**Kick-off: six-axis painting robot arm**

A rental firm wants painting robots that it can hire to coach builders and body shops for a few months at a time. Each unit will be moved often, run by strangers and cleaned in a hurry. We plan 300 a year. It is a middle-priced product: purchase cost matters, but a unit standing idle costs the firm more.

The arm carries 10 kg at a reach of 2 m, measured level from the base's turning axis to the wrist centre. The gun and its brackets load the three wrist axes with 30.4, 19.6 and 9.8 N m, from the forearm outward. The arm must:

- sweep 160° about its base;
- aim the gun anywhere from straight ahead to 100° off the forearm's line;
- make spray passes at 1.5 m/s and repeat within 0.5 mm.

It works in solvent vapour and overspray, as Zone 1 equipment to the IEC 60079 series. It must be ready to start within 5 minutes of being switched on.

A hirer's bad program will drive it past its travel. Neither the base rotation nor the main arm may break when that happens at full speed. Any motor must come out on site with the arm still standing.

Given interfaces:

- Floor plate: four M16 anchors, 404 mm apart in front and 566 mm behind, with 462 mm between the rows.
- Tool: eight M6 on a 32 mm circle, round a 16 mm pilot.
- Supply: 200 V three-phase, 5 kW, from a cabinet outside the booth, by two cables.
- Air: 0.35 to 0.65 MPa through 12 mm tube.

Target mass is 370 kg, since every move needs a hoist.

We have machining, sheet-metal, welding, painting and assembly in house. Outside firms supply forgings, mouldings, castings, extrusions, springs, gears, heat treatment and plating.

**Design reasoning**

**What 10 kg at 2 m asks of each joint**

The worst static case is the arm stretched out level. I estimate 43 kg for the lower arm, 54 kg for the forearm with its motors and 7 kg for the wrist. The gun's centre is taken 180 mm beyond the flange, about the farthest that 19.6 N m on the middle wrist axis allows.

- Shoulder: 98 N × 2.09 m + 69 × 1.83 + 530 × 1.15 + 422 × 0.4 = about 1,110 N m.
- Elbow: 98 × 1.24 + 69 × 0.98 + 530 × 0.3 = about 350 N m.

The 9.8 N m on the last axis equals the full payload held 100 mm off centre.

**Keeping vapour away from the motors**

Flameproof motors would be heavy, and four of the six ride on the forearm. Instead, ordinary servo motors sit in closed rooms that are flushed with air and then held above booth pressure. The price is a wait at start-up and many sealed joints.

The rooms hold about 190 L. A 2.8 mm orifice at 0.35 MPa passes about 260 L/min, so 4 minutes gives 260 × 4 / 190 = 5.5 changes. Small tubes carry fresh air to the blind ends: hood, shoulder cap, belly and tail. It flows back, from the forearm through the conduits, to an exhaust valve in the base.

**Two arms side by side**

The shoulder stands 270 mm ahead of the turning axis. With 850 mm to the elbow and 956 mm to the wrist centre, the reach is 270 + 850 + 956 = 2,076 mm.

The forearm could sit in a fork at the top of the lower arm. Then its belly, 250 mm below the elbow line at about 250 mm out, would stop the fold before 45°. Hung beside the arm, it folds to 23°. The lower arm therefore cranks sideways, and both its ends get a second bearing on the far side: a cheek at the shoulder and a bracket at the elbow. Without these, each reducer's own bearings would take every side load alone.

The arm is a cored box with 9 mm walls, about 180 × 108 mm where it is slim. Its section modulus is about 229,000 mm³, so the full 3,670 N m shoulder peak gives only 16 MPa.

**Main drives**

| Axis | Motor × ratio × efficiency | Rated | Needed |
|---|---|---|---|
| Swing | 11.5 × 156.9 × 0.8 | 1,443 N m | no gravity load |
| Shoulder | 9.8 × 156 × 0.8 | 1,223 N m | 1,110 N m |
| Elbow | 4.9 × 141 × 0.8 = 553, reducer allows 412 | 412 N m | 350 N m |

All three use bought cycloidal reducers with their own main bearings. The swing unit is hollow, driven by a 24:108 spur pair from a motor at its side, so the cables rise through the middle. At the other two, the motor plugs straight into the reducer.

**A wrist that aims behind itself**

Two slanted joints of equal angle tilt the gun by up to twice that angle. At 45° they reach 90°, which fails; at 50° they just reach 100°, with no room for error. I take 55°, which gives 0 to 110°.

The wrist motors could sit at the joints. That would move three 1.7 kg motors about 0.6 m outward, add 30 N m at the elbow, and need another purged room near the gun. They stay in the deep rear of the forearm and drive three nested shafts. Timing belts turn the outer two, and a bellows coupling turns the centre one.

A 50:1 strain wave reducer sits at each joint. All bevel gears and belts lie ahead of the reducers, so only a fiftieth of their play reaches the gun. Three minutes of arc at 200 mm would be 0.17 mm.

The motors could give over 40 N m at each joint, so the gearing sets the limits: 33, 27 and 15 N m rated, against 30.4, 19.6 and 9.8.

**Stops for a bad program**

An overrun at 100°/s carries an estimated 460 J. A bought damper rated at 590 J takes it in 29 mm of stroke, with about 32 kN. Two stand on posts on the base and one behind the lower arm, each met 4° past the working range. Solid stops would need no room, but the force would rise far above 32 kN.

Going back, the arm also falls. Stretched out and leaning 54°, it gains 1,110 × sin 54° × 29 / 135 = about 190 J over the damper's stroke, 135 mm from its axis, and about 60 J in the 4° before it. At 100°/s that would make 710 J, so the shoulder's drive is held to 80°/s: 460 × 0.8² + 250 = about 545 J. In the same stroke that takes about 32 × 545 / 460 = 38 kN, behind the arm only.

Both limits, of speed and of travel, are set in the servo drives, where the hirer's program can't change them. Past the working range, the drives cut their own torque within the 0.04 s that 4° leave, and drop the brakes, so that the arm doesn't fall on: the shoulder's holds 20 × 156 = 3,120 N m against 1,110.

**What 300 a year makes of the shapes**

Die-casting tools for bodies this large would not pay back at this volume, and weldments would need long leak-tight seams. The bodies and deep covers are sand castings, machined only where they fit, seal or take screws. Walls are 10 mm in the turret, 7 in the forearm and 5 in the covers.

They are A356 aluminium, the base too: in ductile iron it would weigh about 115 kg instead of 44, and put the arm at 408 kg. A damper's 32 kN, 58 mm above the deck, puts about 90 MPa into the 97 × 36 mm root of its post, even without the buttress, against 165 at yield. The arm's damper tips the base with 38 kN × 135 mm = 5,130 N m. An anchor's share, 5,130 / 0.462 / 2 = 5.6 kN, puts less than 20 MPa into its foot.

Aluminium is less than half as stiff as iron, so the ribs under the base's deck are 70 mm deep; with 45, the deck would be a third as stiff. It is also softer. The heads of the swing reducer's bolts would press on it with about 650 MPa and sink in, so a 14 mm steel ring lies under them. For the many moves, steel inserts line the hoist threads, and a washer of 40 × 6 mm for each anchor comes with the arm.

Flat lids are laser cut; shafts, flanges and carriers are turned.

The bevel gears are milled, hardened and then lapped in pairs. Lapping needs an outside gear shop.

**Cables, air and grease**

Power and signals enter by separate glands and stay in separate harnesses. Each lands on its own terminals, rises through the 62 mm bore of the cable tube, and crosses to the forearm in its own 76 mm conduit. The conduits are 1,240 mm long between fittings that are never more than 1,162 mm apart.

Grease hoses run to outside ports, so the three main reducers are regreased without opening a purged room.

**Building it, and changing a motor on hire**

The turret is lowered over two guide pins, so that its reducer is centred before either large seal is touched. The lower arm comes in from the side, then its cheek. The wrist is built on a bench with its shafts and slides into the forearm from the front.

The swing motor is under the hood, the shoulder motor under its cap and the wrist motors under the forearm's top cover. The elbow motor leaves by a round side hatch: its plugs reach 65 mm from its centre, and the opening has a radius of 66. The conduits cross in front of that hatch, so they must first be taken off their forearm fittings and tied aside. The brakes sit in the motors, so the arm is propped before the shoulder or elbow motor comes out. A prop can slip or be forgotten, so both joints need a lock pin. One left in at the restart takes the drive's peak on top of the weight, so they are sized for 3,670 + 1,110 = 4,780 N m at the shoulder and, with the 1,029 N m peak that the elbow's reducer allows, 1,029 + 350 = about 1,380 at the elbow. Their places have still to be worked out: 110 mm from the shoulder's axis, a single pin would push with 4,780 / 0.11 = about 43 kN, more than the cheek's bearing can stand.

**Check against the brief**

- **Reach 2 m:** met, 2,076 mm.
- **10 kg payload:** met by calculation at the elbow, 412 N m against 350; the wrist follows below. The shoulder has only about 10% in hand, on estimated masses, so its sum must be redone with weighed parts and the elbow's pin and damper.
- **Wrist loads:** met on the middle and last axes, 27 and 15 N m rated. To be tested on the first: 30.4 N m and about 2.4 for the weight of the wrist's outer part (3 kg × 80 mm) use up nearly all of its 33.
- **Sweep 160°:** met, 180°.
- **Aim to 100°:** met, 110°.
- **1.5 m/s:** to be tested over the whole work area. The swing alone gives 1.75 rad/s × 2 m = 3.5 m/s at full reach.
- **Repeat within 0.5 mm:** to be tested.
- **Zone 1:** to be tested and certified. The encoders' battery and the two purge switches are live without purge air, so their circuits must first be proved intrinsically safe.
- **Ready in 5 minutes:** 4 by calculation, to be tested.
- **Overrun:** to be tested for the swing, with 460 J, and for the arm going back, with about 545 J. The dampers' 590 J covers both only if the drives cut out within their 0.04 s. The arm's damper seat, the wall that strikes it and the shoulder's bearings have still to be calculated for 38 kN. Missed for the arm going forward: it reaches a plain block only 22° past its limit, and only the limit in the servo drives guards that end. The elbow has no damper either. The block must meet the arm sooner and carry a damper, and the elbow needs one too, with its fold ended sooner than at 23° but still short of the fork's 45°, since the spacer's 5 mm leave no room for a stroke; their sizes have to be worked out, with the falling weight added.
- **Motors out on site:** met for the swing and wrist motors. Missed for the shoulder and elbow motors until their lock pins are in. Also to be tested for the elbow motor, since the conduits and their cables have to be tied clear of its hatch.
- **Floor plate, tool and air:** met. The anchor holes are 404, 566 and 462 mm apart, the flange has eight M6 on 32 mm round a 16 mm pilot, and the 12 mm inlet passes 260 L/min at 0.35 MPa and 435 at 0.65.
- **5 kW supply:** to be tested. The motors' ratings add up to 7.5 kW, so the controller must limit what runs together; that limit has yet to be set.
- **370 kg:** likely, but not shown until the first arm is weighed. With 44 kg of aluminium for the base instead of 115 of iron, and 3 kg for the steel ring and its longer bolts, 408 becomes about 340 kg. That leaves 30, or 8%, for the pins, dampers, sleeve and plugs still to be added.
- **Frequent moves:** not shown. The hoist threads are in the feet, far below the centre of mass, so a folded pose and sling lengths that can't let it tip are needed.
- **Quick cleaning:** missed. Paint can lodge in the conduits' ribs and the top cover's ten screw wells; they need a smooth sleeve and plugs, which the model lacks.
- **Cost:** not costed; quotes are needed before release.

Two more weak spots remain. The elbow bracket's spacer passes within about 5 mm of the arm at full fold. The thick places in the large castings may hold voids, so the first castings get a radiograph and a leak test.

The lock pins, the forward block with its damper, the elbow's damper with its shorter fold, the conduits' sleeve and the screw wells' plugs are not yet in the model that follows, and hold up its release.

design.py (build123d, millimetres) builds the pieces and their assembly, and ends with product, the parts list, where each made piece names the folder of its shop programs. Its other words: bodies: what moves as one, the first standing still; joins: how the copies of a body hold; joints: a tree, each at 0 in the pose drawn; couples: gears, screws, belts and cables; cables: drawn only; order: each copy with the way it comes from, and how far; show: about six seconds of the product at work; stands: false if it is held, hung or bolted down; mounted: what a wall, door or bench holds; yearly: how many are made in a year; spec: the ratings, loads, sizes and flows of such a product; drives: what moves each axis; tools: tool points with their payload; tolerances: datums, sizes and fits that matter, by piece. Part 1 of 6:

FILE: design.py
"""Six-axis painting robot arm with a purged body and an offset wrist: 10 kg at 2 m."""
import math
from collections import namedtuple
from functools import cache

from build123d import *


# ---------------------------------------------------------------- axes and pose
SHOULDER_X, SHOULDER_Z = -270, 670
ARM_LENGTH = 850
WRIST_X, ROLL_Z = -955, 36  # the wrist point, from the elbow
WRIST_SLANT = 55  # between axes 4 and 5, and again between 5 and 6
WRIST_OFFSET = 66  # along axis 5, from axis 4 to axis 6
FLANGE_Z = 65  # along axis 6, from axis 5
BASE_TURN, ARM_LEAN, FOREARM_RISE = -4, 40.5, 8.5

BASE = Rot(0, 0, BASE_TURN)
TURRET = Location()
Z_TO_Y = Rot(-90, 0, 0)
ARM = Pos(SHOULDER_X, 0, SHOULDER_Z) * Rot(0, ARM_LEAN, 0)
FOREARM = ARM * Pos(0, 0, ARM_LENGTH) * Rot(0, FOREARM_RISE - ARM_LEAN, 0)
AXIS_2, AXIS_2_ARM = Pos(SHOULDER_X, 0, SHOULDER_Z) * Z_TO_Y, ARM * Z_TO_Y
AXIS_3, AXIS_3_ARM = FOREARM * Z_TO_Y, ARM * Pos(0, 0, ARM_LENGTH) * Z_TO_Y
ROLL_LINE = Location(Plane((WRIST_X, 0, ROLL_Z), x_dir=(0, 0, 1), z_dir=(1, 0, 0)))  # z runs back from the wrist point, x is up
BEND_TURN = Rot(0, WRIST_SLANT - 180, 0)
TWIST_LINE = Pos(0, 0, WRIST_OFFSET) * Rot(0, WRIST_SLANT, 0)
AXIS_4 = FOREARM * ROLL_LINE
AXIS_5 = AXIS_4 * BEND_TURN
AXIS_6 = AXIS_5 * TWIST_LINE

# ---------------------------------------------------------------- shop sizes
DRAFT = 1.5
PRINT = 25  # how far a cored opening runs on past its face
LEAD_IN = 0.5
SPOT_FACE = 1.5  # how far a screw's seat is sunk into a casting's skin
GASKET, GASKET_GAP = 2, 1.6  # as cut, and as squeezed
PITCH = {3: 0.5, 4: 0.7, 5: 0.8, 6: 1, 8: 1.25, 10: 1.5, 12: 1.75, 16: 2}
CLEAR = {3: 3.4, 4: 4.5, 5: 5.5, 6: 6.6, 8: 9, 10: 11, 12: 13.5, 16: 17.5}
HEAD = {3: 5.5, 4: 7, 5: 8.5, 6: 10, 8: 13, 10: 16, 12: 18, 16: 24}  # ISO 4762
SLIP, WIDE_SLIP = 0.04, 0.12  # off a pilot's diameter: under 100, and from there on
TIGHT = 0.02  # off a seat that grips a bearing's outer ring, N7; a journal on which a screw clamps the ring keeps the nominal size
GRIP = 0.01  # on a ground journal that grips a bearing's inner ring, k5
CORD = 2.5  # of all O-rings; each is squeezed by 16 to 20%
WAYS = {sign + axis: Vector(*(s * (axis == a) for a in "XYZ")) for axis in "XYZ" for sign, s in (("+", 1), ("-", -1))}
PLANES = {"X": Plane.YZ, "Y": Plane.XZ, "Z": Plane.XY}

Holes = namedtuple("Holes", "spots d depth kind fine", defaults=["drill", 0])  # kind: drill, tap, ream or sink; fine: a fine thread's pitch
Bore = namedtuple("Bore", "spots d depth cored fit", defaults=[0, False])  # cored: the diameter that is open beforehand
Turned = namedtuple("Turned", "start outside inside", defaults=[()])  # steps of (diameter, z where it ends)
Gear = namedtuple("Gear", "module teeth z0 z1")
Bevel = namedtuple("Bevel", "module teeth toe toe_floor phase")


# ---------------------------------------------------------------- drawing aids
def sin(degrees):
    return math.sin(math.radians(degrees))


def cos(degrees):
    return math.cos(math.radians(degrees))


def tan(degrees):
    return math.tan(math.radians(degrees))


def point(axis, at, u, v):
    return Vector(*{"X": (at, u, v), "Y": (u, at, v), "Z": (u, v, at)}[axis])


def circle_of(diameter, count, start=0, centre=(0, 0)):
    return [(centre[0] + diameter / 2 * cos(start + 360 * k / count), centre[1] + diameter / 2 * sin(start + 360 * k / count)) for k in range(count)]


def both_sides(points):
    return [(u, side * v) for u, v in points for side in (1, -1)]


def spots(way, at, points=((0, 0),)):
    """Places on the face that looks toward way."""
    return [Plane(point(way[1], at, u, v), z_dir=WAYS[way]) for u, v in points]


def radial(diameter, z, angles):
    return [Plane((diameter / 2 * cos(a), diameter / 2 * sin(a), z), z_dir=(cos(a), sin(a), 0)) for a in angles]


def on_rim(centre, radius, y, angle):
    """A place on a round face whose axis runs along y."""
    return Plane((centre[0] + radius * cos(angle), y, centre[1] + radius * sin(angle)), z_dir=(cos(angle), 0, sin(angle)))


def moved(location, places):
    return [Plane(location * p.location) for p in places]


def belt(circles, inset=0):
    """The face inside a belt round circles (u, v, radius), anticlockwise; it runs on the far side of one whose radius is negative."""
    circles = [(Vector(u, v), r - inset) for u, v, r in circles]
    normals = []
    for (a, ra), (b, rb) in zip(circles, circles[1:] + circles[:1]):
        normals.append((b - a).normalized().rotate(Axis.Z, -math.degrees(math.acos((ra - rb) / (b - a).length))))
    edges = []
    for k, (centre, r) in enumerate(circles):
        before, after, (following, r_next) = normals[k - 1], normals[k], circles[(k + 1) % len(circles)]
        heading = Vector(-before.Y, before.X)
        edges += [Edge.make_tangent_arc(centre + before * r, heading, centre + after * r), Edge.make_line(centre + after * r, following + after * r_next)]
    return Face(Wire(edges))


def corner_circles(corners, inset=0, least=2):
    circles = []
    for k, (u, v, r) in enumerate(corners):
        here = Vector(u, v)
        a, b = (here - Vector(*corners[k - 1][:2])).normalized(), (Vector(*corners[(k + 1) % len(corners)][:2]) - here).normalized()
        inward = Vector(-a.Y - b.Y, a.X + b.X) / (1 + a.dot(b))
        radius = max(r - inset, least) if a.cross(b).Z > 0 else -max(r + inset, least)
        centre = here + inward * (inset + radius)
        circles.append((centre.X, centre.Y, radius))
    return circles


def rounded(corners, inset=0, least=2):
    """The face inside corners (u, v, radius), anticlockwise, drawn in by inset."""
    return belt(corner_circles(corners, inset, least))


def oblong(u0, u1, v0, v1, r):
    return [(u0, v0, r), (u1, v0, r), (u1, v1, r), (u0, v1, r)]


def along_rim(corners, inset, count):
    """Evenly spaced screw places round an outline."""
    rim = rounded(corners, inset).outer_wire()
    return [(round(p.X), round(p.Y)) for p in rim.positions([(k + 0.25) / count for k in range(count)])]


def laid(face, axis, at):
    return Pos(point(axis, at, 0, 0)) * (PLANES[axis] * face)


def slab(outline, axis, start, end, draft=0, edge=0, inset=0, shape=rounded):
    """An outline drawn along an axis: it narrows toward the end by the draft, and its edge there is rounded."""
    narrow = inset + abs(end - start) * tan(draft)
    faces = [rounded(outline, i, edge + 2) if shape is rounded else shape(outline, i) for i in (inset, narrow)]
    with BuildPart() as body:
        if draft:
            loft([laid(faces[0], axis, start), laid(faces[1], axis, end)], ruled=True)
        else:
            extrude(laid(faces[0], axis, start), amount=abs(end - start), dir=point(axis, end - start, 0, 0))
        if edge:
            fillet(body.faces().sort_by(getattr(Axis, axis))[-1 if end > start else 0].edges(), edge)
    return body.part.solid()


def rod(diameter, axis, start, end, centre=(0, 0), draft=0):
    plane, length = Plane(point(axis, start, *centre), z_dir=point(axis, end - start, 0, 0)), abs(end - start)
    return Solid.make_cone(diameter / 2, diameter / 2 - length * tan(draft), length, plane) if draft else Solid.make_cylinder(diameter / 2, length, plane)


def block(x0, x1, y0, y1, z0, z1):
    return Solid.make_box(x1 - x0, y1 - y0, z1 - z0, Plane((x0, y0, z0)))


def spun(profile):
    """A profile of (radius, z) or (radius, z, corner radius), revolved about z."""
    face = rounded(profile, least=0.5) if len(profile[0]) > 2 else Face(Wire.make_polygon(profile))
    return Solid.revolve(Plane.XZ * face, 360, Axis.Z)


def drum(radius, z0, z1, draft=DRAFT, edge=0):
    with BuildPart() as body:
        add(rod(2 * radius, "Z", z0, z1, draft=draft))
        if edge:
            fillet(body.faces().sort_by(Axis.Z)[-1 if z1 > z0 else 0].edges(), edge)
    return body.part.solid()


def step_line(start, steps, outward):
    """The (radius, z) line of stepped diameters; each edge that stands out has a lead-in."""
    line, z = [], start
    for k, (d, end) in enumerate(steps):
        r = d / 2
        for at, other, way in ((z, k - 1, 1), (end, k + 1, -1)):
            proud = d > (0 if outward > 0 else 9) and (not 0 <= other < len(steps) or outward * (d - steps[other][0]) > 3 * LEAD_IN)
            line += [(r - outward * LEAD_IN, at), (r, at + way * LEAD_IN)][::way] if proud else [(r, at)]
        z = end
    return line


def profile_of(turned):
    inside = turned.inside or [(0, turned.outside[-1][1])]
    return step_line(turned.start, turned.outside, 1), step_line(turned.start, inside, -1)


def with_nose(turned, d, z, less):
    """The profile of a piece whose edge of diameter d at z goes into a lip seal: it tapers there at 20 degrees, by less on the diameter."""
    outside, inside = profile_of(turned)
    nose = {(d / 2 - LEAD_IN, z): ((d - less) / 2, z), **{(d / 2, z + way * LEAD_IN): (d / 2, z + way * less / 2 / tan(20)) for way in (1, -1)}}
    return [nose.get(corner, corner) for corner in outside], inside


def between(outside, inside):
    return spun(outside + inside[::-1])


def turn(turned):
    return between(*profile_of(turned))


def pitch_of(hole):
    return hole.fine or PITCH[hole.d]


def cutter(cut):
    """The room that a hole or bore takes, below z = 0."""
    r = cut.d / 2
    if isinstance(cut, Bore):
        mouth = [(r + LEAD_IN, 0), (r, -LEAD_IN)] if cut.fit else [(r, 0)]
        return spun([(0, 0), *mouth, (r, -cut.depth), (0, -cut.depth)])
    line = [(0, 0), (r, 0), (r, -cut.depth)]
    if cut.kind == "sink":
        line[:2] = [(0, LEAD_IN), (1.04 * cut.d + LEAD_IN, LEAD_IN), (r, r - 1.04 * cut.d)]
    if cut.kind in ("tap", "ream"):
        r, deeper = (r - pitch_of(cut) / 2, 2 * pitch_of(cut)) if cut.kind == "tap" else (r - 0.1, 0.5)
        line += [(r, -cut.depth), (r, -cut.depth - deeper)]
    return spun([*line, (0, line[-1][1] - 0.6 * r)])


def machine(cuts):
    """Takes holes and bores out of the part that is being built."""
    if cuts:
        add([place.location * cutter(cut) for cut in cuts for place in cut.spots], mode=Mode.SUBTRACT)


def threads_of(cuts):
    return [{"male": False, "d": c.d, "pitch": pitch_of(c), "from": tuple(p.origin), "to": tuple(p.origin - p.z_dir * c.depth)}
            for c in cuts if getattr(c, "kind", "") == "tap" for p in c.spots]


def zero_hole(places, depth=5.5):
    """One on each side of a joint: with the axis at its zero, a gauge with two pins goes into both"""
    return Holes([place.offset(LEAD_IN) for place in places], 4, depth, "ream")


def turned_piece(turned, cuts=()):
    with BuildPart() as piece:
        add(turn(turned))
        machine(cuts)
    return piece.part


def cast_piece(outside, room, cuts):
    with BuildPart() as piece:
        add(outside)
        add(room, mode=Mode.SUBTRACT)
        machine(cuts)
    return piece.part


def flat_piece(outline, thickness, holes=(), windows=()):
    """A piece cut from sheet; holes are (places, diameter)."""
    with BuildPart() as piece:
        with BuildSketch():
            add(outline)
            for window in windows:
                add(window, mode=Mode.SUBTRACT)
            for places, diameter in holes:
                with Locations(*places):
                    Circle(diameter / 2, mode=Mode.SUBTRACT)
        extrude(amount=thickness)
    return piece.part


def gasket(outline, width, places, screw):
    return flat_piece(rounded(outline, 0.5), GASKET, [(places, CLEAR[screw])], [rounded(outline, width)])


def on_face(way, at):
    """Lays a flat piece on the face that looks toward way, with the face's own u and v; gives its place for a thickness."""
    normal = PLANES[way[1]].z_dir.dot(WAYS[way])
    return lambda thickness: Pos(point(way[1], at, 0, 0)) * PLANES[way[1]].location * Pos(0, 0, 0 if normal > 0 else -thickness)


def half_tooth(module, teeth, radius, backlash):
    """Half the angle that a 20 degree involute tooth takes at a radius."""
    involute = lambda a: math.tan(a) - a
    base = module * teeth / 2 * cos(20)
    return (math.pi / 2 - backlash / module) / teeth + involute(math.radians(20)) - involute(math.acos(min(base / radius, 1)))


BACKLASH = 0.1  # off each tooth


def spur_teeth(gear):
    """The outline of a spur gear, with a tooth toward +x."""
    pitch = gear.module * gear.teeth / 2
    root, tip = pitch - 1.25 * gear.module, pitch + gear.module
    low = max(root, pitch * cos(20))
    at = lambda r, a: Vector(r * math.cos(a), r * math.sin(a))
    edges = []
    for k in range(gear.teeth):
        middle, step = 2 * math.pi * k / gear.teeth, 2 * math.pi / gear.teeth
        flank = lambda r, side: at(r, middle + side * half_tooth(gear.module, gear.teeth, r, BACKLASH))
        for side in (-1, 1):
            edges.append(Edge.make_three_point_arc(*(flank(r, side) for r in (low, (low + tip) / 2 - 0.15 * gear.module, tip))))
            if low > root:
                edges.append(Edge.make_line(flank(root, side), flank(low, side)))
        edges.append(Edge.make_three_point_arc(flank(tip, -1), at(tip, middle), flank(tip, 1)))
        edges.append(Edge.make_three_point_arc(flank(root, 1), at(root, middle + step / 2), flank(root, -1).rotate(Axis.Z, 360 / gear.teeth)))
    return Face(Wire.combine(edges)[0])


def spur_gear(turned, gear, cuts=(), more=()):
    with BuildPart() as piece:
        add(turn(turned))
        with BuildSketch(Plane.XY.offset(gear.z0)):
            Circle(gear.module * (gear.teeth / 2 + 2))
            add(spur_teeth(gear), mode=Mode.SUBTRACT)
        extrude(amount=gear.z1 - gear.z0, mode=Mode.SUBTRACT)
        for room in more:
            add(room, mode=Mode.SUBTRACT)
        machine(cuts)
    return piece.part


def tip_of(gear):
    return gear.module * (gear.teeth + 2)


CONE = (180 - WRIST_SLANT) / 2  # pitch cone of all the wrist's mitre gears; the apex is each one's origin
ADDENDUM, DEDENDUM, FLANK_FOOT = 0.9, 1.15, -0.98  # stub teeth, so that an end mill passes the roots


def bevel_flank(bevel, steps=9):
    """One flank of the gap toward +x, as points on the back cone's tangent plane: the root's corner, and then the involute."""
    pitch = bevel.module * bevel.teeth / 2
    teeth = bevel.teeth / cos(CONE)
    radius = bevel.module * teeth / 2
    heel, up = Vector(pitch, 0, pitch / tan(CONE)), Vector(cos(CONE), 0, -sin(CONE))
    points = []
    for height, share in ((-DEDENDUM, 0.35), *((FLANK_FOOT + (ADDENDUM + 0.1 - FLANK_FOOT) * k / steps, 1) for k in range(steps + 1))):
        r = radius + height * bevel.module
        points.append(heel + up * (r - radius) + Vector(0, share * r * (math.pi / teeth - half_tooth(bevel.module, teeth, r, BACKLASH)), 0))
    return points


def bevel_tip(bevel):
    """Radius and z of the teeth's outer corner."""
    pitch = bevel.module * bevel.teeth / 2
    return pitch + ADDENDUM * bevel.module * cos(CONE), pitch / tan(CONE) - ADDENDUM * bevel.module * sin(CONE)


def bevel_profile(bevel, turned):
    """The blank: a stepped piece whose front is the face cone, sunk inside the toe."""
    outside, inside = profile_of(turned)
    r, z = bevel_tip(bevel)
    toe = (bevel.toe / 2, z * bevel.toe / 2 / r)
    return [toe, (r, z), *outside[2:]], [toe, (toe[0], bevel.toe_floor), *inside]


def bevel_gap(bevel, share):
    """The section of a tooth gap, at a share of the way from the apex to the heel."""
    left, right = ([Vector(p.X, side * p.Y, p.Z) * share for p in bevel_flank(bevel)] for side in (1, -1))
    floor = Wire.make_polygon([right[1], right[0], left[0], left[1]], close=False).edges()
    return Wire([*floor, Edge.make_spline(left[1:]), Edge.make_line(left[-1], right[-1]), Edge.make_spline(right[:0:-1])])


def bevel_gear(bevel, turned, cuts=(), more=()):
    outside, inside = bevel_profile(bevel, turned)
    with BuildPart() as piece:
        add(spun(outside + inside[:0:-1]))
        with PolarLocations(0, bevel.teeth, start_angle=bevel.phase):
            add(Solid.make_loft([bevel_gap(bevel, share) for share in (0.55, 1.2)], ruled=True), mode=Mode.SUBTRACT)
        for room in more:
            add(room, mode=Mode.SUBTRACT)
        machine(cuts)
    return piece.part


# ---------------------------------------------------------------- base
BASE_R, BASE_TOP, BASE_WALL, BASE_DECK = 302, 210, 8, 12
BOX_X, BOX_Y, BOX_Z0, BOX_Z1 = 404, 256, 14, 216
BOX_PLAN = oblong(90, BOX_X, -BOX_Y, BOX_Y, 16)
RECESS_X, RECESS = 340, oblong(-92, 92, 45, 192, 14)
FRONT_FOOT, FRONT_FOOT_Z = [(-278, 90, 5), (-150, 90, 5), (-150, 226, 5), (-278, 226, 20)], 44
REAR_FOOT, REAR_FOOT_Z = [(-70, 275, 4), (150, 225, 4), (238, 225, 4), (238, 309, 24), (-70, 303, 10)], 32
FOOT_HOLES = both_sides([(-254, 202), (208, 283)])  # for M16 anchor bolts, each with a steel washer of 40 x 6 that comes with the arm and isn't drawn
FOOT_DOWELS = both_sides([(165, 283)])
HOIST_POINTS = [(-228, 226, 22), (115, 307, 18)]  # M16 in the side of each foot, lined with steel inserts, for four swivel hoist rings
SOLE_D, SOLE_DEPTH, SOLE_OPENING, SOLE_FLANGE_Z, SOLE_THICK = 564, 10, 504, 27, 5
SOLE_SCREWS, SOLE_REBATE = circle_of(540, 36, 5), 528  # the plate is screwed down on the metal; the rebate's depth sets the gasket's squeeze
LID_Y, LID_Z, LID_THICK = 176, 116, 5
LID, LID_RIM = oblong(-64, 64, -88, 88, 8), 22
LID_SCREWS = [(u, v) for u in (-53, 53) for v in (-77, 0, 77)]
GLAND_Z, GLAND_THREAD = -14, 40
AIR_IN, AIR_OUT, EXHAUST_THREAD = (-45, 150), (45, 145), 32
VENT_AT, EARTH_AT = (45, 85), (-45, 85)  # the vent is the pressure switch's way to the booth
HOSE_THREAD, PORT_THREAD, HOSE_D, HOSE_BORE = 10, 16, 10, 7  # hoses lead the grease through the purged rooms, so that none is opened to change it
DRAIN_AT, DRAIN_PORT = (0, -47), (0, 85)  # old grease leaves under the reducer, and goes by a hose as wide as the inlet's to a plugged port in the recess
SEAL_RING_D, SEAL_RING_Z, SEAL_D, SEAL_Z = 404, 282, 380, 264
TUBE_D, TUBE_Z0, TUBE_Z1 = 70, 186, 392
BUFFER_D, BUFFER_HEIGHT, BUFFER_STUD = 70, 61, 20  # each takes an axis's overrun at full speed, 545 J at most, in 29 of stroke, with about 32 kN for the swing and 38 for the arm, and swells to 86
# A box under the turret, walled in to its skirt and its hub, meets a buffer squarely 4 degrees past each end of the swing.
# Each buffer's post is cast on to the seal's ring, and has a buttress behind it and a rib under it
SWING_STOP_R, SWING_STOP_Z, LUG_ANGLE, LUG_WALL, STOP_POST, STOP_DRAFT, BUTTRESS = 251, 268, 13, 20, 36, 2, 110
SWING_STOP_TURN = 94 + LUG_ANGLE
SWING_STOPS = [Plane(Rot(0, 0, side * SWING_STOP_TURN) * Pos(SWING_STOP_R, side * BUFFER_HEIGHT, SWING_STOP_Z) * Rot(side * (90 - STOP_DRAFT), 0, 0)) for side in (1, -1)]
BASE_RIBS = [*range(30, 360, 60), SWING_STOP_TURN + 17, -SWING_STOP_TURN - 17]
STRIP_SCREWS, SWITCH_SCREWS = 100, 44  # apart
# a cast panel stands behind each gland lid, with the terminals and the harness's grip: power on one side, signals on the other
PANEL_X, PANEL_THICK, PANEL_HALF, GRIP_THREAD = 272, 14, 52, 25
PANEL_STRIPS, PANEL_GRIPS, (PANEL_EARTH, PANEL_SWITCH) = ([(side * (LID_Y + u), LID_Z + v) for side in (-1, 1)] for u, v in ((29, 0), (-24, -32), (-24, 28)))

# reducer of axis 1, size 200 with a hollow shaft
S_SEAT_Z, S_CARRIER_D, S_CARRIER_Z, S_BORE = 215, 260, 315, 112
S_CASE_D, S_BODY_D, S_CASE_Z0, S_FLANGE_Z0, S_FLANGE_Z1, S_CASE_Z1 = 347, 292, 228, 250, 285, 317
S_CARRIER_BOLTS, S_CASE_BOLTS = circle_of(200, 9, 20), circle_of(318, 16, 11.25)
GUIDE_PINS, GUIDE_PIN, GUIDE_SUNK = both_sides(circle_of(200, 1, 80)), (12, 60), 20  # they centre the reducer 40 above its seat, before either seal is met
S_RATIO = 34.86
# A tempered steel ring spreads the carrier bolts' load on the aluminium; its seat under the deck is cast with stock and turned from below
SWING_RING_D, SWING_RING_BORE, SWING_RING_Z, SWING_RING_SEAT_D, DECK_STOCK = 240, 160, TUBE_Z0 - 14, 244, 3


def mirrored(corners):
    return [(u, -v, r) for u, v, r in corners[::-1]]


def shifted(corners, du, dv):
    return [(u + du, v + dv, *r) for u, v, *r in corners]


def above_and_below(places, apart):
    return [(u, v + side * apart / 2) for u, v in places for side in (-1, 1)]


def stop_post(side):
    foot, top = BASE_TOP - 5, SWING_STOP_Z + BUFFER_D / 2
    near = BUFFER_HEIGHT - (SWING_STOP_Z - foot) * tan(STOP_DRAFT)
    lane = drum(BASE_R - 13, foot, top, STOP_DRAFT) - drum(SEAL_D / 2 + 8, top, foot, STOP_DRAFT)
    post = slab(oblong(SEAL_D / 2 - 40, SWING_STOP_R + 33, *sorted((side * near, side * (near + STOP_POST))), 5), "Z", foot, top, STOP_DRAFT) & lane
    slope = [(-20, foot - 20, 2), (BUTTRESS + 20, foot - 20, 2), (0, top - 6, 2), (-20, top - 6, 2)]
    buttress = slab(oblong(-10, 10, -12, BUTTRESS, 4), "Z", foot, top, STOP_DRAFT) & slab(slope, "X", -20, 20)
    return Rot(0, 0, side * SWING_STOP_TURN) * (post + Pos(SWING_STOP_R, side * (near + STOP_POST - 4)) * Rot(0, 0, 90 - side * 58) * buttress)


@cache
def base_outside():
    with BuildPart() as body:
        add(drum(BASE_R, 0, BASE_TOP, edge=14))
        add(slab(BOX_PLAN, "Z", BOX_Z0, BOX_Z1, edge=8) - rod(SEAL_RING_D + 150, "Z", BASE_TOP - 20, BOX_Z1 + 1))
        for outline, height in ((FRONT_FOOT, FRONT_FOOT_Z), (REAR_FOOT, REAR_FOOT_Z)):
            add([slab(o, "Z", 0, height, 2, 2) for o in (outline, mirrored(outline))])
        add(drum(SEAL_RING_D / 2 + 2, BASE_TOP - 5, SEAL_RING_Z))
        add(drum(SEAL_D / 2 - 3, SEAL_RING_Z + 1, BASE_TOP, edge=4), mode=Mode.SUBTRACT)
        add(drum(S_CARRIER_D / 2 + 10, BASE_TOP - 5, S_SEAT_Z + 5))
        add([stop_post(side) for side in (1, -1)])
    return body.part


@cache
def base_room():
    under_deck = BASE_TOP - BASE_DECK
    with BuildPart() as room:
        add(drum(BASE_R - BASE_WALL - 1, SOLE_FLANGE_Z, under_deck, edge=6))
        for x0, roof in ((200, under_deck + 4), (120, under_deck)):
            add(slab(BOX_PLAN, "Z", SOLE_FLANGE_Z + 2, roof, inset=BASE_WALL) & block(x0, BOX_X - 18, -BOX_Y, BOX_Y, 0, BOX_Z1))
        add(slab(oblong(-104, 104, 0, BOX_Z1, 4), "X", RECESS_X - 16, BOX_X), mode=Mode.SUBTRACT)
        add([drum(S_CARRIER_D / 2 + 4, under_deck + 10, TUBE_Z0 - DECK_STOCK, 10), rod(22, "X", RECESS_X, RECESS_X - 25, EARTH_AT)], mode=Mode.SUBTRACT)
        with Locations(*(Rot(0, 0, angle) for angle in BASE_RIBS)):
            add(block(S_CARRIER_D / 2 - 5, BASE_R, -4, 4, under_deck - 70, under_deck + 10), mode=Mode.SUBTRACT)
        add([slab(oblong(PANEL_X - PANEL_THICK, PANEL_X, y - PANEL_HALF, y + PANEL_HALF, 5), "Z", 20, BOX_Z1) for y in (-LID_Y, LID_Y)], mode=Mode.SUBTRACT)
        add([rod(SOLE_OPENING, "Z", -PRINT, SOLE_FLANGE_Z + 5), rod(SOLE_D - 6, "Z", -PRINT, SOLE_DEPTH - 3), rod(TUBE_D - 6, "Z", 150, S_SEAT_Z + PRINT)])
        add([slab(shifted(LID, y, LID_Z), "X", BOX_X - 30, BOX_X + PRINT, inset=LID_RIM) for y in (-LID_Y, LID_Y)])
        add(slab(RECESS, "X", RECESS_X, BOX_X + PRINT))
    return room.part


BASE_UNDER = [Bore(spots("-Z", 0), SOLE_D, SOLE_DEPTH, SOLE_OPENING), Bore(spots("-Z", SOLE_DEPTH), SOLE_REBATE, GASKET_GAP, SOLE_OPENING),
              Bore(spots("-Z", TUBE_Z0 - DECK_STOCK), SWING_RING_SEAT_D, DECK_STOCK, TUBE_D - 6)]
BASE_OVER = [Bore(spots("+Z", SEAL_RING_Z), SEAL_D, SEAL_RING_Z - SEAL_Z, SEAL_D - 8, True), Bore(spots("+Z", S_SEAT_Z + 5), S_CARRIER_D, 5, TUBE_D - 6, True),
             Bore(spots("+Z", S_SEAT_Z), TUBE_D, S_SEAT_Z - TUBE_Z0 + 1, TUBE_D - 6, True)]
BASE_HOLES = [Holes(spots("-Z", 0, FOOT_HOLES), 18, FRONT_FOOT_Z + 1), Holes(spots("-Z", 0, FOOT_DOWELS), 12, REAR_FOOT_Z + 1, "ream"),
              Holes(spots("-Z", SOLE_DEPTH, SOLE_SCREWS), 6, 11, "tap"), Holes(spots("+Z", S_SEAT_Z, S_CARRIER_BOLTS), CLEAR[16], S_SEAT_Z - TUBE_Z0 + 1),
              Holes(spots("+Z", S_SEAT_Z, GUIDE_PINS), GUIDE_PIN[0], GUIDE_SUNK, "ream"), Holes(spots("+X", RECESS_X, [AIR_OUT]), EXHAUST_THREAD, 20, "tap", 1.5),
              Holes(SWING_STOPS, 12, BUFFER_STUD + 3, "tap"), Holes(spots("+X", BOX_X, [p for y in (-LID_Y, LID_Y) for p in shifted(LID_SCREWS, y, LID_Z)]), 6, 11.5, "tap"),
              Holes(spots("+X", RECESS_X, [AIR_IN, DRAIN_PORT]), PORT_THREAD, 20, "tap", 1.5), Holes(spots("+X", RECESS_X, [VENT_AT]), 10, 19, "tap", 1), Holes(spots("+X", RECESS_X, [EARTH_AT]), 8, 16.5, "tap"),
              Holes(spots("+X", PANEL_X, above_and_below(PANEL_STRIPS, STRIP_SCREWS) + above_and_below([PANEL_SWITCH], SWITCH_SCREWS)), 5, PANEL_THICK + 2, "tap"),
              Holes(spots("+X", PANEL_X, [PANEL_EARTH]), 8, PANEL_THICK + 3, "tap"), Holes(spots("+X", PANEL_X, PANEL_GRIPS), GRIP_THREAD, PANEL_THICK + 3, "tap", 1.5),
              Holes(spots("-Z", TUBE_Z0, [DRAIN_AT]), HOSE_THREAD, S_SEAT_Z - TUBE_Z0 + 2, "tap", 1), zero_hole(radial(2 * (BASE_R - 180 * tan(DRAFT)), 180, [180])),
              Holes([p for x, y, z in HOIST_POINTS for p in spots("+Y", y, [(x, z)]) + spots("-Y", -y, [(x, z)])], 16, 22, "tap")]


def make_base():
    return cast_piece(base_outside(), base_room(), BASE_UNDER + BASE_OVER + BASE_HOLES)


def make_swing_load_ring():
    return turned_piece(Turned(SWING_RING_Z, [(SWING_RING_D, TUBE_Z0)], [(SWING_RING_BORE, TUBE_Z0)]), [Holes(spots("+Z", TUBE_Z0, S_CARRIER_BOLTS), CLEAR[16], TUBE_Z0 - SWING_RING_Z + 1)])


def make_sole_plate():
    return flat_piece(Face(Wire.make_circle(SOLE_D / 2 - 2)), SOLE_THICK, [(SOLE_SCREWS, CLEAR[6])])


def make_sole_gasket():
    return flat_piece(Face(Wire.make_circle(SOLE_REBATE / 2 - 0.2)), GASKET, [([(0, 0)], SOLE_OPENING + 4)])


def make_gland_lid():
    return flat_piece(rounded(LID), LID_THICK, [(LID_SCREWS, CLEAR[6]), ([(0, GLAND_Z)], GLAND_THREAD + 0.5)])


def make_gland_lid_gasket():
    return gasket(LID, LID_RIM, LID_SCREWS, 6)


CABLE_TUBE = Turned(TUBE_Z0, [(TUBE_D + 0.07, S_SEAT_Z - 1), (TUBE_D - 0.06, TUBE_Z1)], [(TUBE_D - 8, TUBE_Z1)])
CABLE_TUBE_PROFILE = with_nose(CABLE_TUBE, *CABLE_TUBE.outside[-1], 5)


def make_cable_tube():
    with BuildPart() as piece:
        add(between(*CABLE_TUBE_PROFILE))
    return piece.part


# ---------------------------------------------------------------- turret
SKIRT_R, SKIRT_Z0, SKIRT_Z1 = 326, 222, 340
NOTCH_X, NOTCH_Z = -135, 385
DRUM_R, DRUM_Z, DRUM_TAPER, DECK_Z, TURRET_WALL = 298, 354, 14, 530, 10
DECK_LUG, SKIRT_TAPS = (138, 230), (164, 171, 189, 196)
HOOD_PLAN, HOOD_Z, HOOD_RIM = [(332, -114, 26), (332, 114, 26), (137, 207, 26), (56, 140, 26), (56, -190, 26), (108, -240, 26)], 565, 23
HOOD_SCREWS = along_rim(HOOD_PLAN, 12, 10)
TOWER_Y0, TOWER_STEP, TOWER_Y1, TOWER_R = -35, 62, 160, 148
TOWER = [(SHOULDER_X, SHOULDER_Z, TOWER_R), (-250, 345, 34), (10, 345, 34), (10, 680, 40)]
CHEEK_Y, CHEEK_FOOT_Z, CHEEK_FOOT_X = -200, 400, 45
CHEEK_BOLTS = [(-170, 440), (-85, 432), (5, 432), (5, 500), (-70, 505)]
CHEEK_DOWELS, CHEEK_PAD = [(-128, 432), (-32, 505)], oblong(-194, 26, 413, 520, 12)
CHEEK_FEED, CHEEK_FEED_THICK = oblong(-188, 26, 413, DECK_Z + 12, 12), 21  # the wall is thicker here, so that a riser on the deck feeds the bolts' bosses
CAP_BASE = [(-360, 762, 46), (-360, 590, 90), (-280, 430, 45), (-164, 430, 45), (-164, 762, 46)]
CAP_SCREWS = along_rim(CAP_BASE, 8, 8)
HOSE_BOX = [(-72, 814, 10), (-156, 730, 10), (-56, 552, 20), (80, 552, 14), (80, 662, 30)]
HOSE_WAY, HOSE_WAY_D = (-12, 628), 62
HOSE_BOX_SCREWS = [(-72, 682), (16, 672), (36, 586), (-30, 584)]
# The arm's back meets a buffer squarely, 4 degrees past its rear limit. Its seat is a fold in the deck, from the cheek's wall to the tower, with a web under the buffer that goes down to the floor
HUB_R, ARM_STOP_LEAN, ARM_STOP_Y, ARM_STRIKE = 135, 54, -145, 135  # the last along the arm
ARM_STOP = Plane(Pos(SHOULDER_X, ARM_STOP_Y, SHOULDER_Z) * Rot(0, ARM_STOP_LEAN, 0) * Pos(HUB_R + BUFFER_HEIGHT, 0, ARM_STRIKE) * Rot(0, -90, 0))
FOLD, FOLD_SKIN = ([(-88, DECK_Z - 40, 2), (58, DECK_Z - 40, 2), *((p.X, p.Z, 5) for p in map(ARM_STOP.from_local_coords, [(43, 0, -16), (39, 0, top), (-40, 0, top)]))] for top in (0, SPOT_FACE))
ARM_STOP_SEAT = [Bore([ARM_STOP.offset(SPOT_FACE)], BUFFER_D - 6, SPOT_FACE)]
FOLD_WALL, FOLD_WEB, FOLD_BLEND, FOLD_PROP = 13, 24, 6, oblong(-45, 64, ARM_STOP_Y - 7, ARM_STOP_Y + 7, 5)
STOP_BLOCK = oblong(-336, -233, -134, -66, 8)  # the arm meets it only 22 degrees past its forward limit, which the servo drives keep
STOP_BLOCK_SIDE = [(-350, 300, 2), (-220, 300, 2), (-220, 518, 2), (-282, 518, 20), (-350, 486, 2)]
GEAR_ROOM_D, GEAR_ROOM_Z, GEAR_ROOF_Z = 282, 356, 368
TURRET_GEAR, TURRET_PINION = Gear(2.5, 108, 327, 349), Gear(2.5, 24, 326, 351)
S_MOTOR_X, S_MOTOR_Z = TURRET_GEAR.module * (TURRET_GEAR.teeth + TURRET_PINION.teeth) / 2, 390
S_MOTOR_PAD = oblong(-67, 67, -67, 67, 26)
# power and signals have a connector each, on different sides of the motor
TURRET_POWER, TURRET_SIGNAL, TURRET_CLAMP, CONNECTOR_SCREWS, CLAMP_SCREWS, POST_Z = (160, -130), (268, 0), (140, 120), 140, 66, 372
TURRET_POSTS = shifted([(-CONNECTOR_SCREWS / 2, 0), (CONNECTOR_SCREWS / 2, 0)], *TURRET_POWER) + above_and_below([TURRET_SIGNAL], CONNECTOR_SCREWS) + above_and_below([TURRET_CLAMP], CLAMP_SCREWS)
SWING_GREASE = both_sides([(90, 84)])  # in the gear room's roof: the first is plugged, and the inlet's hose ends in the second

Motor = namedtuple("Motor", "side length corner pilot circle screw flange shaft shaft_length key rotor")
S_MOTOR = Motor(130, 207, 165, 110, 145, 8, 12, 24, 58, 8, 76)
L_MOTOR = Motor(130, 232, 165, 110, 145, 8, 12, 28, 63, 8, 76)
U_MOTOR = Motor(100, 190, 130, 95, 115, 6, 10, 24, 45, 8, 58)
WRIST_MOTOR = Motor(60, 126, 80, 50, 70, 5, 6, 14, 30, 5, 32)
PILOT_HEIGHT, AIR_GAP = 3, 0.5

# The drives of axes 2 and 3 along y, from the wall that carries them to the arm
Drive = namedtuple("Drive", "motor wall motor_y cup_d cup_floor spacer flange_d flange_y body_d back_d case_y output_d output_y bolts bolt output_bolts output_bolt input_d ratio o_rings grease")
SHOULDER = Drive(L_MOTOR, TOWER_Y0, 12, 192, -8, -43, 238, -71, 196, 180, -106, 160, -115, circle_of(216, 16, 11.25), 12, circle_of(126, 12), 12, 42, 156, (145, 185), (80, 0))
ELBOW = Drive(U_MOTOR, -125, -96, 134, -110, -131, 159, -151, 134, 124, -170, 104, -178, circle_of(146, 16, 11.25), 6, circle_of(76, 9, 10), 10, 36, 141, (92, 128), (-58, 0))


def motor_screws(motor, centre=(0, 0)):
    return circle_of(motor.circle, 4, 45, centre)


def turret_drum(inset=0, z0=SKIRT_Z0, z1=DECK_Z):
    """The skirt, which flows into the narrower drum above it."""
    line = [(-60, SKIRT_Z0 - 60, 12), (SKIRT_R + 1.5, SKIRT_Z0 - 60, 12), (SKIRT_R - 2, SKIRT_Z1 - 45, 70), (DRUM_R, DRUM_Z, 90), (DRUM_R - DRUM_TAPER, DECK_Z, 30), (-60, DECK_Z, 12)]
    return Solid.revolve(Plane.XZ * (rounded(line, inset) & rounded(oblong(-20, 400, z0, z1 + 1, 2)) & Face(Wire.make_polygon([(0, 0), (500, 0), (500, 900), (0, 900)]))).faces()[0], 360, Axis.Z)


@cache
def turret_outside():
    with BuildPart() as body:
        add(turret_drum())
        add(slab(oblong(-400, NOTCH_X, TOWER_Y1 - 3, 400, 20), "Z", DECK_Z + 10, NOTCH_Z), mode=Mode.SUBTRACT)
        add(slab(oblong(-400, CHEEK_FOOT_X, CHEEK_FOOT_Z, 600, 20), "Y", CHEEK_Y + 2, -400), mode=Mode.SUBTRACT)
        add(slab(CHEEK_PAD, "Y", CHEEK_Y, CHEEK_Y + 4) & turret_drum(2))
        add(slab(HOOD_PLAN, "Z", SKIRT_Z1 + 6, HOOD_Z))
        add(slab(TOWER, "Y", TOWER_Y0 + 3, TOWER_STEP, edge=8, shape=belt))
        add(slab(TOWER, "Y", TOWER_STEP - 10, TOWER_Y1 - 3, edge=8, inset=10, shape=belt))
        add(rod(SHOULDER.flange_d + 6, "Y", TOWER_Y0, TOWER_Y0 + 10, (SHOULDER_X, SHOULDER_Z)))
        add([slab(CAP_BASE, "Y", TOWER_Y1 - 20, TOWER_Y1), slab(hose_pad(), "Y", TOWER_Y1 - 20, TOWER_Y1)])
        add(slab(STOP_BLOCK, "Z", SKIRT_Z1 + 8, DECK_Z, 2) & slab(STOP_BLOCK_SIDE, "Y", -200, 0))
        add([slab(FOLD_SKIN, "Y", CHEEK_Y + 8, TOWER_Y0 + 8) & block(-200, 200, -300, 0, DECK_Z - 5, 900), rod(40, "Z", DECK_Z - 80, DECK_Z, DECK_LUG, 2)])
        fillet(body.edges(Select.NEW).filter_by_position(Axis.Y, TOWER_Y0, 0).filter_by_position(Axis.Z, DECK_Z + 1, SHOULDER_Z), FOLD_BLEND)
    return body.part


def hose_pad():
    return [(-98, 704, 14), (-56, 565, 14), (52, 565, 14), (36, 694, 14)]


def swing_lug():
    """A sector that is open below, and stands clear of the base's ring."""
    sector, foot = [(0, 0, 2), *((400, side * 400 * tan(LUG_ANGLE), 2) for side in (-1, 1))], SWING_STOP_Z - BUFFER_D / 2 - 2
    pocket = slab(sector, "Z", foot, SKIRT_Z1, inset=LUG_WALL) - rod(SEAL_RING_D + 42, "Z", foot, SKIRT_Z1)
    return slab(sector, "Z", foot, SKIRT_Z1) - pocket - rod(SEAL_RING_D + 14, "Z", foot, SEAL_RING_Z + 7)


@cache
def turret_room():
    floor = SKIRT_Z1
    with BuildPart() as upper:
        add(turret_drum(TURRET_WALL, floor))
        add(block(-400, NOTCH_X + TURRET_WALL, TOWER_Y1 - TURRET_WALL - 4, 400, NOTCH_Z - TURRET_WALL, DECK_Z), mode=Mode.SUBTRACT)
        add(slab(STOP_BLOCK, "Z", floor + 20, DECK_Z, 2, inset=TURRET_WALL + 2) & slab(STOP_BLOCK_SIDE, "Y", -200, 0, inset=TURRET_WALL + 2))
        for y0, y1 in ((CHEEK_Y + 8 + FOLD_WALL, ARM_STOP_Y - FOLD_WEB / 2), (ARM_STOP_Y + FOLD_WEB / 2, TOWER_Y0 - 2)):
            add(slab(FOLD, "Y", y0, y1, inset=FOLD_WALL))
        add(block(-400, CHEEK_FOOT_X + TURRET_WALL, -400, CHEEK_Y + 12, CHEEK_FOOT_Z - TURRET_WALL, DECK_Z), mode=Mode.SUBTRACT)
        add([rod(32, "Y", CHEEK_Y, CHEEK_Y + 36, p) for p in CHEEK_BOLTS] + [rod(24, "Y", CHEEK_Y, CHEEK_Y + 26, p) for p in CHEEK_DOWELS], mode=Mode.SUBTRACT)
        add(slab(CHEEK_FEED, "Y", CHEEK_Y, CHEEK_Y + CHEEK_FEED_THICK), mode=Mode.SUBTRACT)
        add([slab(HOOD_PLAN, "Z", floor + 18, HOOD_Z - 24, inset=TURRET_WALL), slab(HOOD_PLAN, "Z", DECK_Z - 30, HOOD_Z + PRINT, inset=HOOD_RIM)])
        add(slab(TOWER, "Y", TOWER_Y0 + 15, TOWER_Y1 - 20, inset=10 + TURRET_WALL, shape=belt) & block(-500, 100, -100, 200, floor + 12, 900))
        add(rod(SHOULDER.flange_d + 2, "Y", TOWER_Y0, TOWER_Y0 + 34, (SHOULDER_X, SHOULDER_Z)), mode=Mode.SUBTRACT)
        add([rod(18, "Y", TOWER_Y1, TOWER_Y1 - 20, (x, z)) for x, z in CAP_SCREWS if z < DECK_Z], mode=Mode.SUBTRACT)
        add(rod(SHOULDER.cup_d - 6, "Y", TOWER_Y0 - PRINT, TOWER_STEP, (SHOULDER_X, SHOULDER_Z)))
        add([slab(CAP_BASE, "Y", TOWER_Y1 - 30, TOWER_Y1 + PRINT, inset=20) & block(-500, 0, 0, 300, 500, 900), rod(HOSE_WAY_D, "Y", TOWER_Y1 - 30, TOWER_Y1 + PRINT, HOSE_WAY)])
        add([drum(GEAR_ROOM_D / 2 + 12, floor - 5, GEAR_ROOF_Z, 4, 10), drum(56, floor, GEAR_ROOF_Z + 12, 3)], mode=Mode.SUBTRACT)
        add([rod(S_MOTOR.pilot + 8, "Z", floor - 5, GEAR_ROOF_Z, (S_MOTOR_X, 0)), slab(shifted(S_MOTOR_PAD, S_MOTOR_X, 0), "Z", GEAR_ROOF_Z - 1, S_MOTOR_Z)], mode=Mode.SUBTRACT)
        add([rod(20, "Z", floor - 5, POST_Z, p, 3) for p in TURRET_POSTS] + [slab(FOLD_PROP, "Z", floor - 5, DECK_Z)], mode=Mode.SUBTRACT)
    with BuildPart() as lower:
        add(turret_drum(TURRET_WALL, SKIRT_Z0 - PRINT, floor - 13))
        add([drum(S_CASE_D / 2 + 5, floor, S_FLANGE_Z1), rod(104, "Z", floor, S_FLANGE_Z1 + 22, (S_MOTOR_X, 0), 3)], mode=Mode.SUBTRACT)
        add(swing_lug(), mode=Mode.SUBTRACT)
        add([rod(S_BODY_D - 6, "Z", S_FLANGE_Z1 - 5, S_CASE_Z1 + 2), rod(GEAR_ROOM_D, "Z", S_FLANGE_Z1, GEAR_ROOM_Z), rod(TUBE_D + 12, "Z", floor, GEAR_ROOF_Z + 30)])
        add([rod(tip_of(TURRET_PINION) + 9, "Z", TURRET_PINION.z0 - 4, S_MOTOR_Z, (S_MOTOR_X, 0)), rod(S_MOTOR.pilot - 6, "Z", GEAR_ROOF_Z, S_MOTOR_Z + 10, (S_MOTOR_X, 0))])
    return upper.part + lower.part


def about_shoulder(points):
    return [(SHOULDER_X + u, SHOULDER_Z + v) for u, v in points]


def on_slope(angle, low, high, along):
    """A place on the turret's round wall, between two corners (radius, z) of its outline."""
    return Plane(Rot(0, 0, angle) * Pos(low[0], 0, low[1]) * Rot(0, math.degrees(math.atan2(high[1] - low[1], low[0] - high[0])), 0) * Pos(-along, 0))


# the grease inlet of axis 1 lies beside the stop block; the outlet of axis 2 lies in the tower's side behind the arm
TURRET_PORTS = [on_slope(190, (DRUM_R, DRUM_Z), (DRUM_R - DRUM_TAPER, DECK_Z), 66), *spots("-Y", TOWER_Y0 + 3, [(-95, 690)])]
TURRET_BLANKS = [on_slope(-8, (SKIRT_R - 2, SKIRT_Z1 - 45), (DRUM_R, DRUM_Z), 22),
                 Plane(Pos(-297, STOP_BLOCK[0][1], SKIRT_Z1 + 8) * Rot(88, 0, 0) * Pos(0, 130))]  # under the hood's overhang, and in the stop block's side
TURRET_UNDER = [Bore(spots("-Z", S_FLANGE_Z1), S_BODY_D, S_CASE_Z1 - S_FLANGE_Z1 + 2, S_BODY_D - 6, True), Bore(spots("-Z", GEAR_ROOM_Z), TUBE_D + 20, 12, TUBE_D + 12, True)]
TURRET_OVER = [Bore(spots("+Z", S_MOTOR_Z, [(S_MOTOR_X, 0)]), S_MOTOR.pilot, 8, S_MOTOR.pilot - 6, True)]
TURRET_LEFT = [Bore(spots("-Y", TOWER_Y0, about_shoulder([(0, 0)])), SHOULDER.cup_d, 35, SHOULDER.cup_d - 6, True)]

TURRET_HOLES = [Holes(spots("-Z", S_FLANGE_Z1, S_CASE_BOLTS), 12, 28, "tap"), Holes(spots("+Z", GEAR_ROOF_Z, SWING_GREASE[:1]), 6, 14, "tap"),
                Holes(spots("+Z", GEAR_ROOF_Z, SWING_GREASE[1:]), HOSE_THREAD, 14, "tap", 1), Holes(TURRET_PORTS, PORT_THREAD, 15, "tap", 1.5),
                *(Holes(spots("+Z", S_MOTOR_Z, [p for p in motor_screws(S_MOTOR, (S_MOTOR_X, 0)) if (p[0] < S_MOTOR_X) == over_gear]), 8, 20 if over_gear else 26, "tap") for over_gear in (True, False)),
                Holes(spots("+Z", HOOD_Z, HOOD_SCREWS), 6, 16, "tap"), Holes(spots("-Y", TOWER_Y0, about_shoulder(SHOULDER.bolts)), 12, 22, "tap"),
                Holes(spots("-Y", CHEEK_Y, CHEEK_BOLTS), 12, 27, "tap"), Holes(spots("-Y", CHEEK_Y, CHEEK_DOWELS), 10, 15, "ream"),
                Holes(spots("+Y", TOWER_Y1, CAP_SCREWS), 6, 14, "tap"), Holes(spots("+Y", TOWER_Y1, HOSE_BOX_SCREWS), 8, 23, "tap"),
                Holes([ARM_STOP], 12, BUFFER_STUD + 3, "tap"), Holes(spots("+Z", POST_Z, TURRET_POSTS), 5, 12, "tap"),
                Holes(TURRET_BLANKS, 8, 15, "tap"), Holes(radial(2 * SKIRT_R - 1, SKIRT_Z0 + 14, SKIRT_TAPS), 5, 12, "tap"), zero_hole(radial(2 * SKIRT_R - 1, SKIRT_Z0 + 18, [180]))]


def make_turret():
    return cast_piece(turret_outside(), turret_room(), TURRET_UNDER + TURRET_OVER + TURRET_LEFT + ARM_STOP_SEAT + TURRET_HOLES)


GEAR_WEB_Z, GEAR_SCREWS = 339, circle_of(95, 6)
TURRET_GEAR_BLANK = Turned(TURRET_GEAR.z0, [(tip_of(TURRET_GEAR), TURRET_GEAR.z1)], [(80, GEAR_WEB_Z), (236, TURRET_GEAR.z1)])
TURRET_GEAR_HOLES = [Holes(spots("+Z", GEAR_WEB_Z, GEAR_SCREWS), CLEAR[8], 13), Holes(spots("+Z", GEAR_WEB_Z, circle_of(180, 12, 15)), 25, 13)]
PINION_HUB_D, PINION_SCREW_Z = 44, 366
TURRET_PINION_BLANK = Turned(TURRET_PINION.z0, [(tip_of(TURRET_PINION), TURRET_PINION.z1), (PINION_HUB_D, S_MOTOR_Z - 8)], [(S_MOTOR.shaft, S_MOTOR_Z - 8)])
TURRET_PINION_HOLES = [Holes(radial(PINION_HUB_D, PINION_SCREW_Z, [0]), 6, 10, "tap")]


def key_top(motor):
    return motor.shaft / 2 + 0.4 * motor.key


def keyway(motor, z0, z1):
    return block(0, key_top(motor) + 0.2, -motor.key / 2 - 0.01, motor.key / 2 + 0.01, z0, z1)


def make_turret_gear():
    return spur_gear(TURRET_GEAR_BLANK, TURRET_GEAR, TURRET_GEAR_HOLES)


def make_turret_pinion():
    return spur_gear(TURRET_PINION_BLANK, TURRET_PINION, TURRET_PINION_HOLES, [keyway(S_MOTOR, TURRET_PINION.z0, S_MOTOR_Z)])


# hood over the motor of axis 1
HOOD_Z0, HOOD_STEP, HOOD_TOP, COVER_WALL = HOOD_Z + GASKET_GAP, 596, 750, 5
HOOD_CROWN = [(304, -92, 32), (304, 96, 32), (136, 176, 32), (82, 130, 32), (82, -134, 32)]


@cache
def hood_outside():
    with BuildPart() as body:
        add(slab(HOOD_PLAN, "Z", HOOD_Z0, HOOD_STEP, 3, 6))
        add(slab(HOOD_CROWN, "Z", HOOD_STEP - 8, HOOD_TOP, 10, 24))
    return body.part


@cache
def hood_room():
    with BuildPart() as room:
        add(slab(HOOD_PLAN, "Z", HOOD_Z0 - PRINT, HOOD_STEP - 7, inset=HOOD_RIM))
        add(slab(HOOD_CROWN, "Z", HOOD_STEP - 8, HOOD_TOP - COVER_WALL, 10, 19, COVER_WALL))
    return room.part


HOOD_SEAT_Z, COVER_SEAT_D = HOOD_STEP - 10, 11
HOOD_SEATS = [Bore(spots("+Z", HOOD_STEP, HOOD_SCREWS), COVER_SEAT_D, HOOD_STEP - HOOD_SEAT_Z)]
HOOD_HOLES = [Holes(spots("-Z", HOOD_Z0, HOOD_SCREWS), CLEAR[6], HOOD_STEP - HOOD_Z0 + 1)]


def make_hood():
    return cast_piece(hood_outside(), hood_room(), HOOD_SEATS + HOOD_HOLES)


def make_hood_gasket():
    return gasket(HOOD_PLAN, HOOD_RIM, HOOD_SCREWS, 6)


# cap over the motor of axis 2
CAP_Y0, CAP_FLANGE_Y, CAP_Y1 = TOWER_Y1 + GASKET_GAP, 174, 278
CAP_SEATS = [Bore(spots("+Y", CAP_FLANGE_Y, CAP_SCREWS), COVER_SEAT_D, SPOT_FACE)]
CAP_HOLES = [Holes(spots("-Y", CAP_Y0, CAP_SCREWS), CLEAR[6], 14)]


@cache
def cap_outside():
    with BuildPart() as body:
        add(slab(CAP_BASE, "Y", CAP_Y0, CAP_FLANGE_Y, 2, 1.5))
        add(slab(CAP_BASE, "Y", CAP_FLANGE_Y - 2, CAP_Y1, 2, 22, 15))
    return body.part


@cache
def cap_room():
    return slab(CAP_BASE, "Y", CAP_Y0 - PRINT, CAP_Y1 - COVER_WALL, 2, 17, 14 + COVER_WALL)


def make_shoulder_cap():
    return cast_piece(cap_outside(), cap_room(), CAP_SEATS + CAP_HOLES)


def make_shoulder_cap_gasket():
    return gasket(CAP_BASE, 19, CAP_SCREWS, 6)


# box from which the conduits leave the turret
HOSE_BOX_Y1, HOSE_BOX_FLOOR, HOSE_LID_THICK = 346, 10, 3
HOSE_LID_SCREWS = along_rim(HOSE_BOX, 10, 9)
CONDUIT_D, FITTING_BORE, FITTING_SIDE, FITTING_FLANGE, FITTING_LENGTH = 76, 56, 84, 4, 26
FITTING_SCREWS = [(u, v) for u in (-36, 36) for v in (-36, 36)]
TURRET_FITTINGS = [Plane(((HOSE_BOX[0][0] + HOSE_BOX[1][0]) / 2, y, (HOSE_BOX[0][1] + HOSE_BOX[1][1]) / 2), x_dir=(0, 1, 0), z_dir=(-1, 0, 1)) for y in (298, 210)]


def fitting_holes(fittings):
    return Holes([p for f in fittings for p in moved(f.location, spots("+Z", 0, FITTING_SCREWS))], 4, 10, "tap")


@cache
def hose_box_outside():
    return slab(HOSE_BOX, "Y", CAP_Y0, HOSE_BOX_Y1)


@cache
def hose_box_room():
    with BuildPart() as room:
        add(slab(HOSE_BOX, "Y", CAP_Y0 + HOSE_BOX_FLOOR, HOSE_BOX_Y1 - 16, inset=COVER_WALL + 1))
        with Locations(TURRET_FITTINGS[0]):
            add(block(-140, 60, -70, 70, -15, 0), mode=Mode.SUBTRACT)
        add([slab(HOSE_BOX, "Y", HOSE_BOX_Y1 - 20, HOSE_BOX_Y1 + PRINT, inset=19), rod(HOSE_WAY_D, "Y", CAP_Y0 - PRINT, CAP_Y0 + 20, HOSE_WAY)])
        with Locations(*TURRET_FITTINGS):
            add(rod(FITTING_BORE + 2, "Z", -20, PRINT))
    return room.part


HOSE_BOX_HOLES = [Holes(spots("-Y", CAP_Y0, HOSE_BOX_SCREWS), CLEAR[8], 12), Holes(spots("+Y", HOSE_BOX_Y1, HOSE_LID_SCREWS), 5, 11, "tap"), fitting_holes(TURRET_FITTINGS)]


def make_turret_conduit_box():
    return cast_piece(hose_box_outside(), hose_box_room(), HOSE_BOX_HOLES)


def make_conduit_box_gasket():
    return flat_piece(rounded(hose_pad(), 0.5), GASKET, [(HOSE_BOX_SCREWS, CLEAR[8]), ([HOSE_WAY], HOSE_WAY_D)])


def make_conduit_box_lid():
    return flat_piece(rounded(HOSE_BOX), HOSE_LID_THICK, [(HOSE_LID_SCREWS, CLEAR[5])])


def make_conduit_lid_gasket():
    return gasket(HOSE_BOX, 19, HOSE_LID_SCREWS, 5)


# ---------------------------------------------------------------- lower arm and its two outer supports
HEAD_R, ARM_WALL, ARM_PARTING = 92, 9, -160
HUB_Y0, HUB_Y1, HEAD_Y0, HEAD_Y1 = -42, -195, -132, -240
ARM_SIDE = [(0, 0, HUB_R), (-266, 470, 400), (0, ARM_LENGTH, HEAD_R), (-586, 400, -500)]
ARM_CRANK = [(HUB_Y1, -200, 5), (HUB_Y0, -200, 5), (HUB_Y0, 138, 40), (-112, 250, 160), (HEAD_Y0, 450, 300), (HEAD_Y0, 1000, 5), (HEAD_Y1, 1000, 5), (HEAD_Y1, 345, 200), (HUB_Y1, 165, 150)]
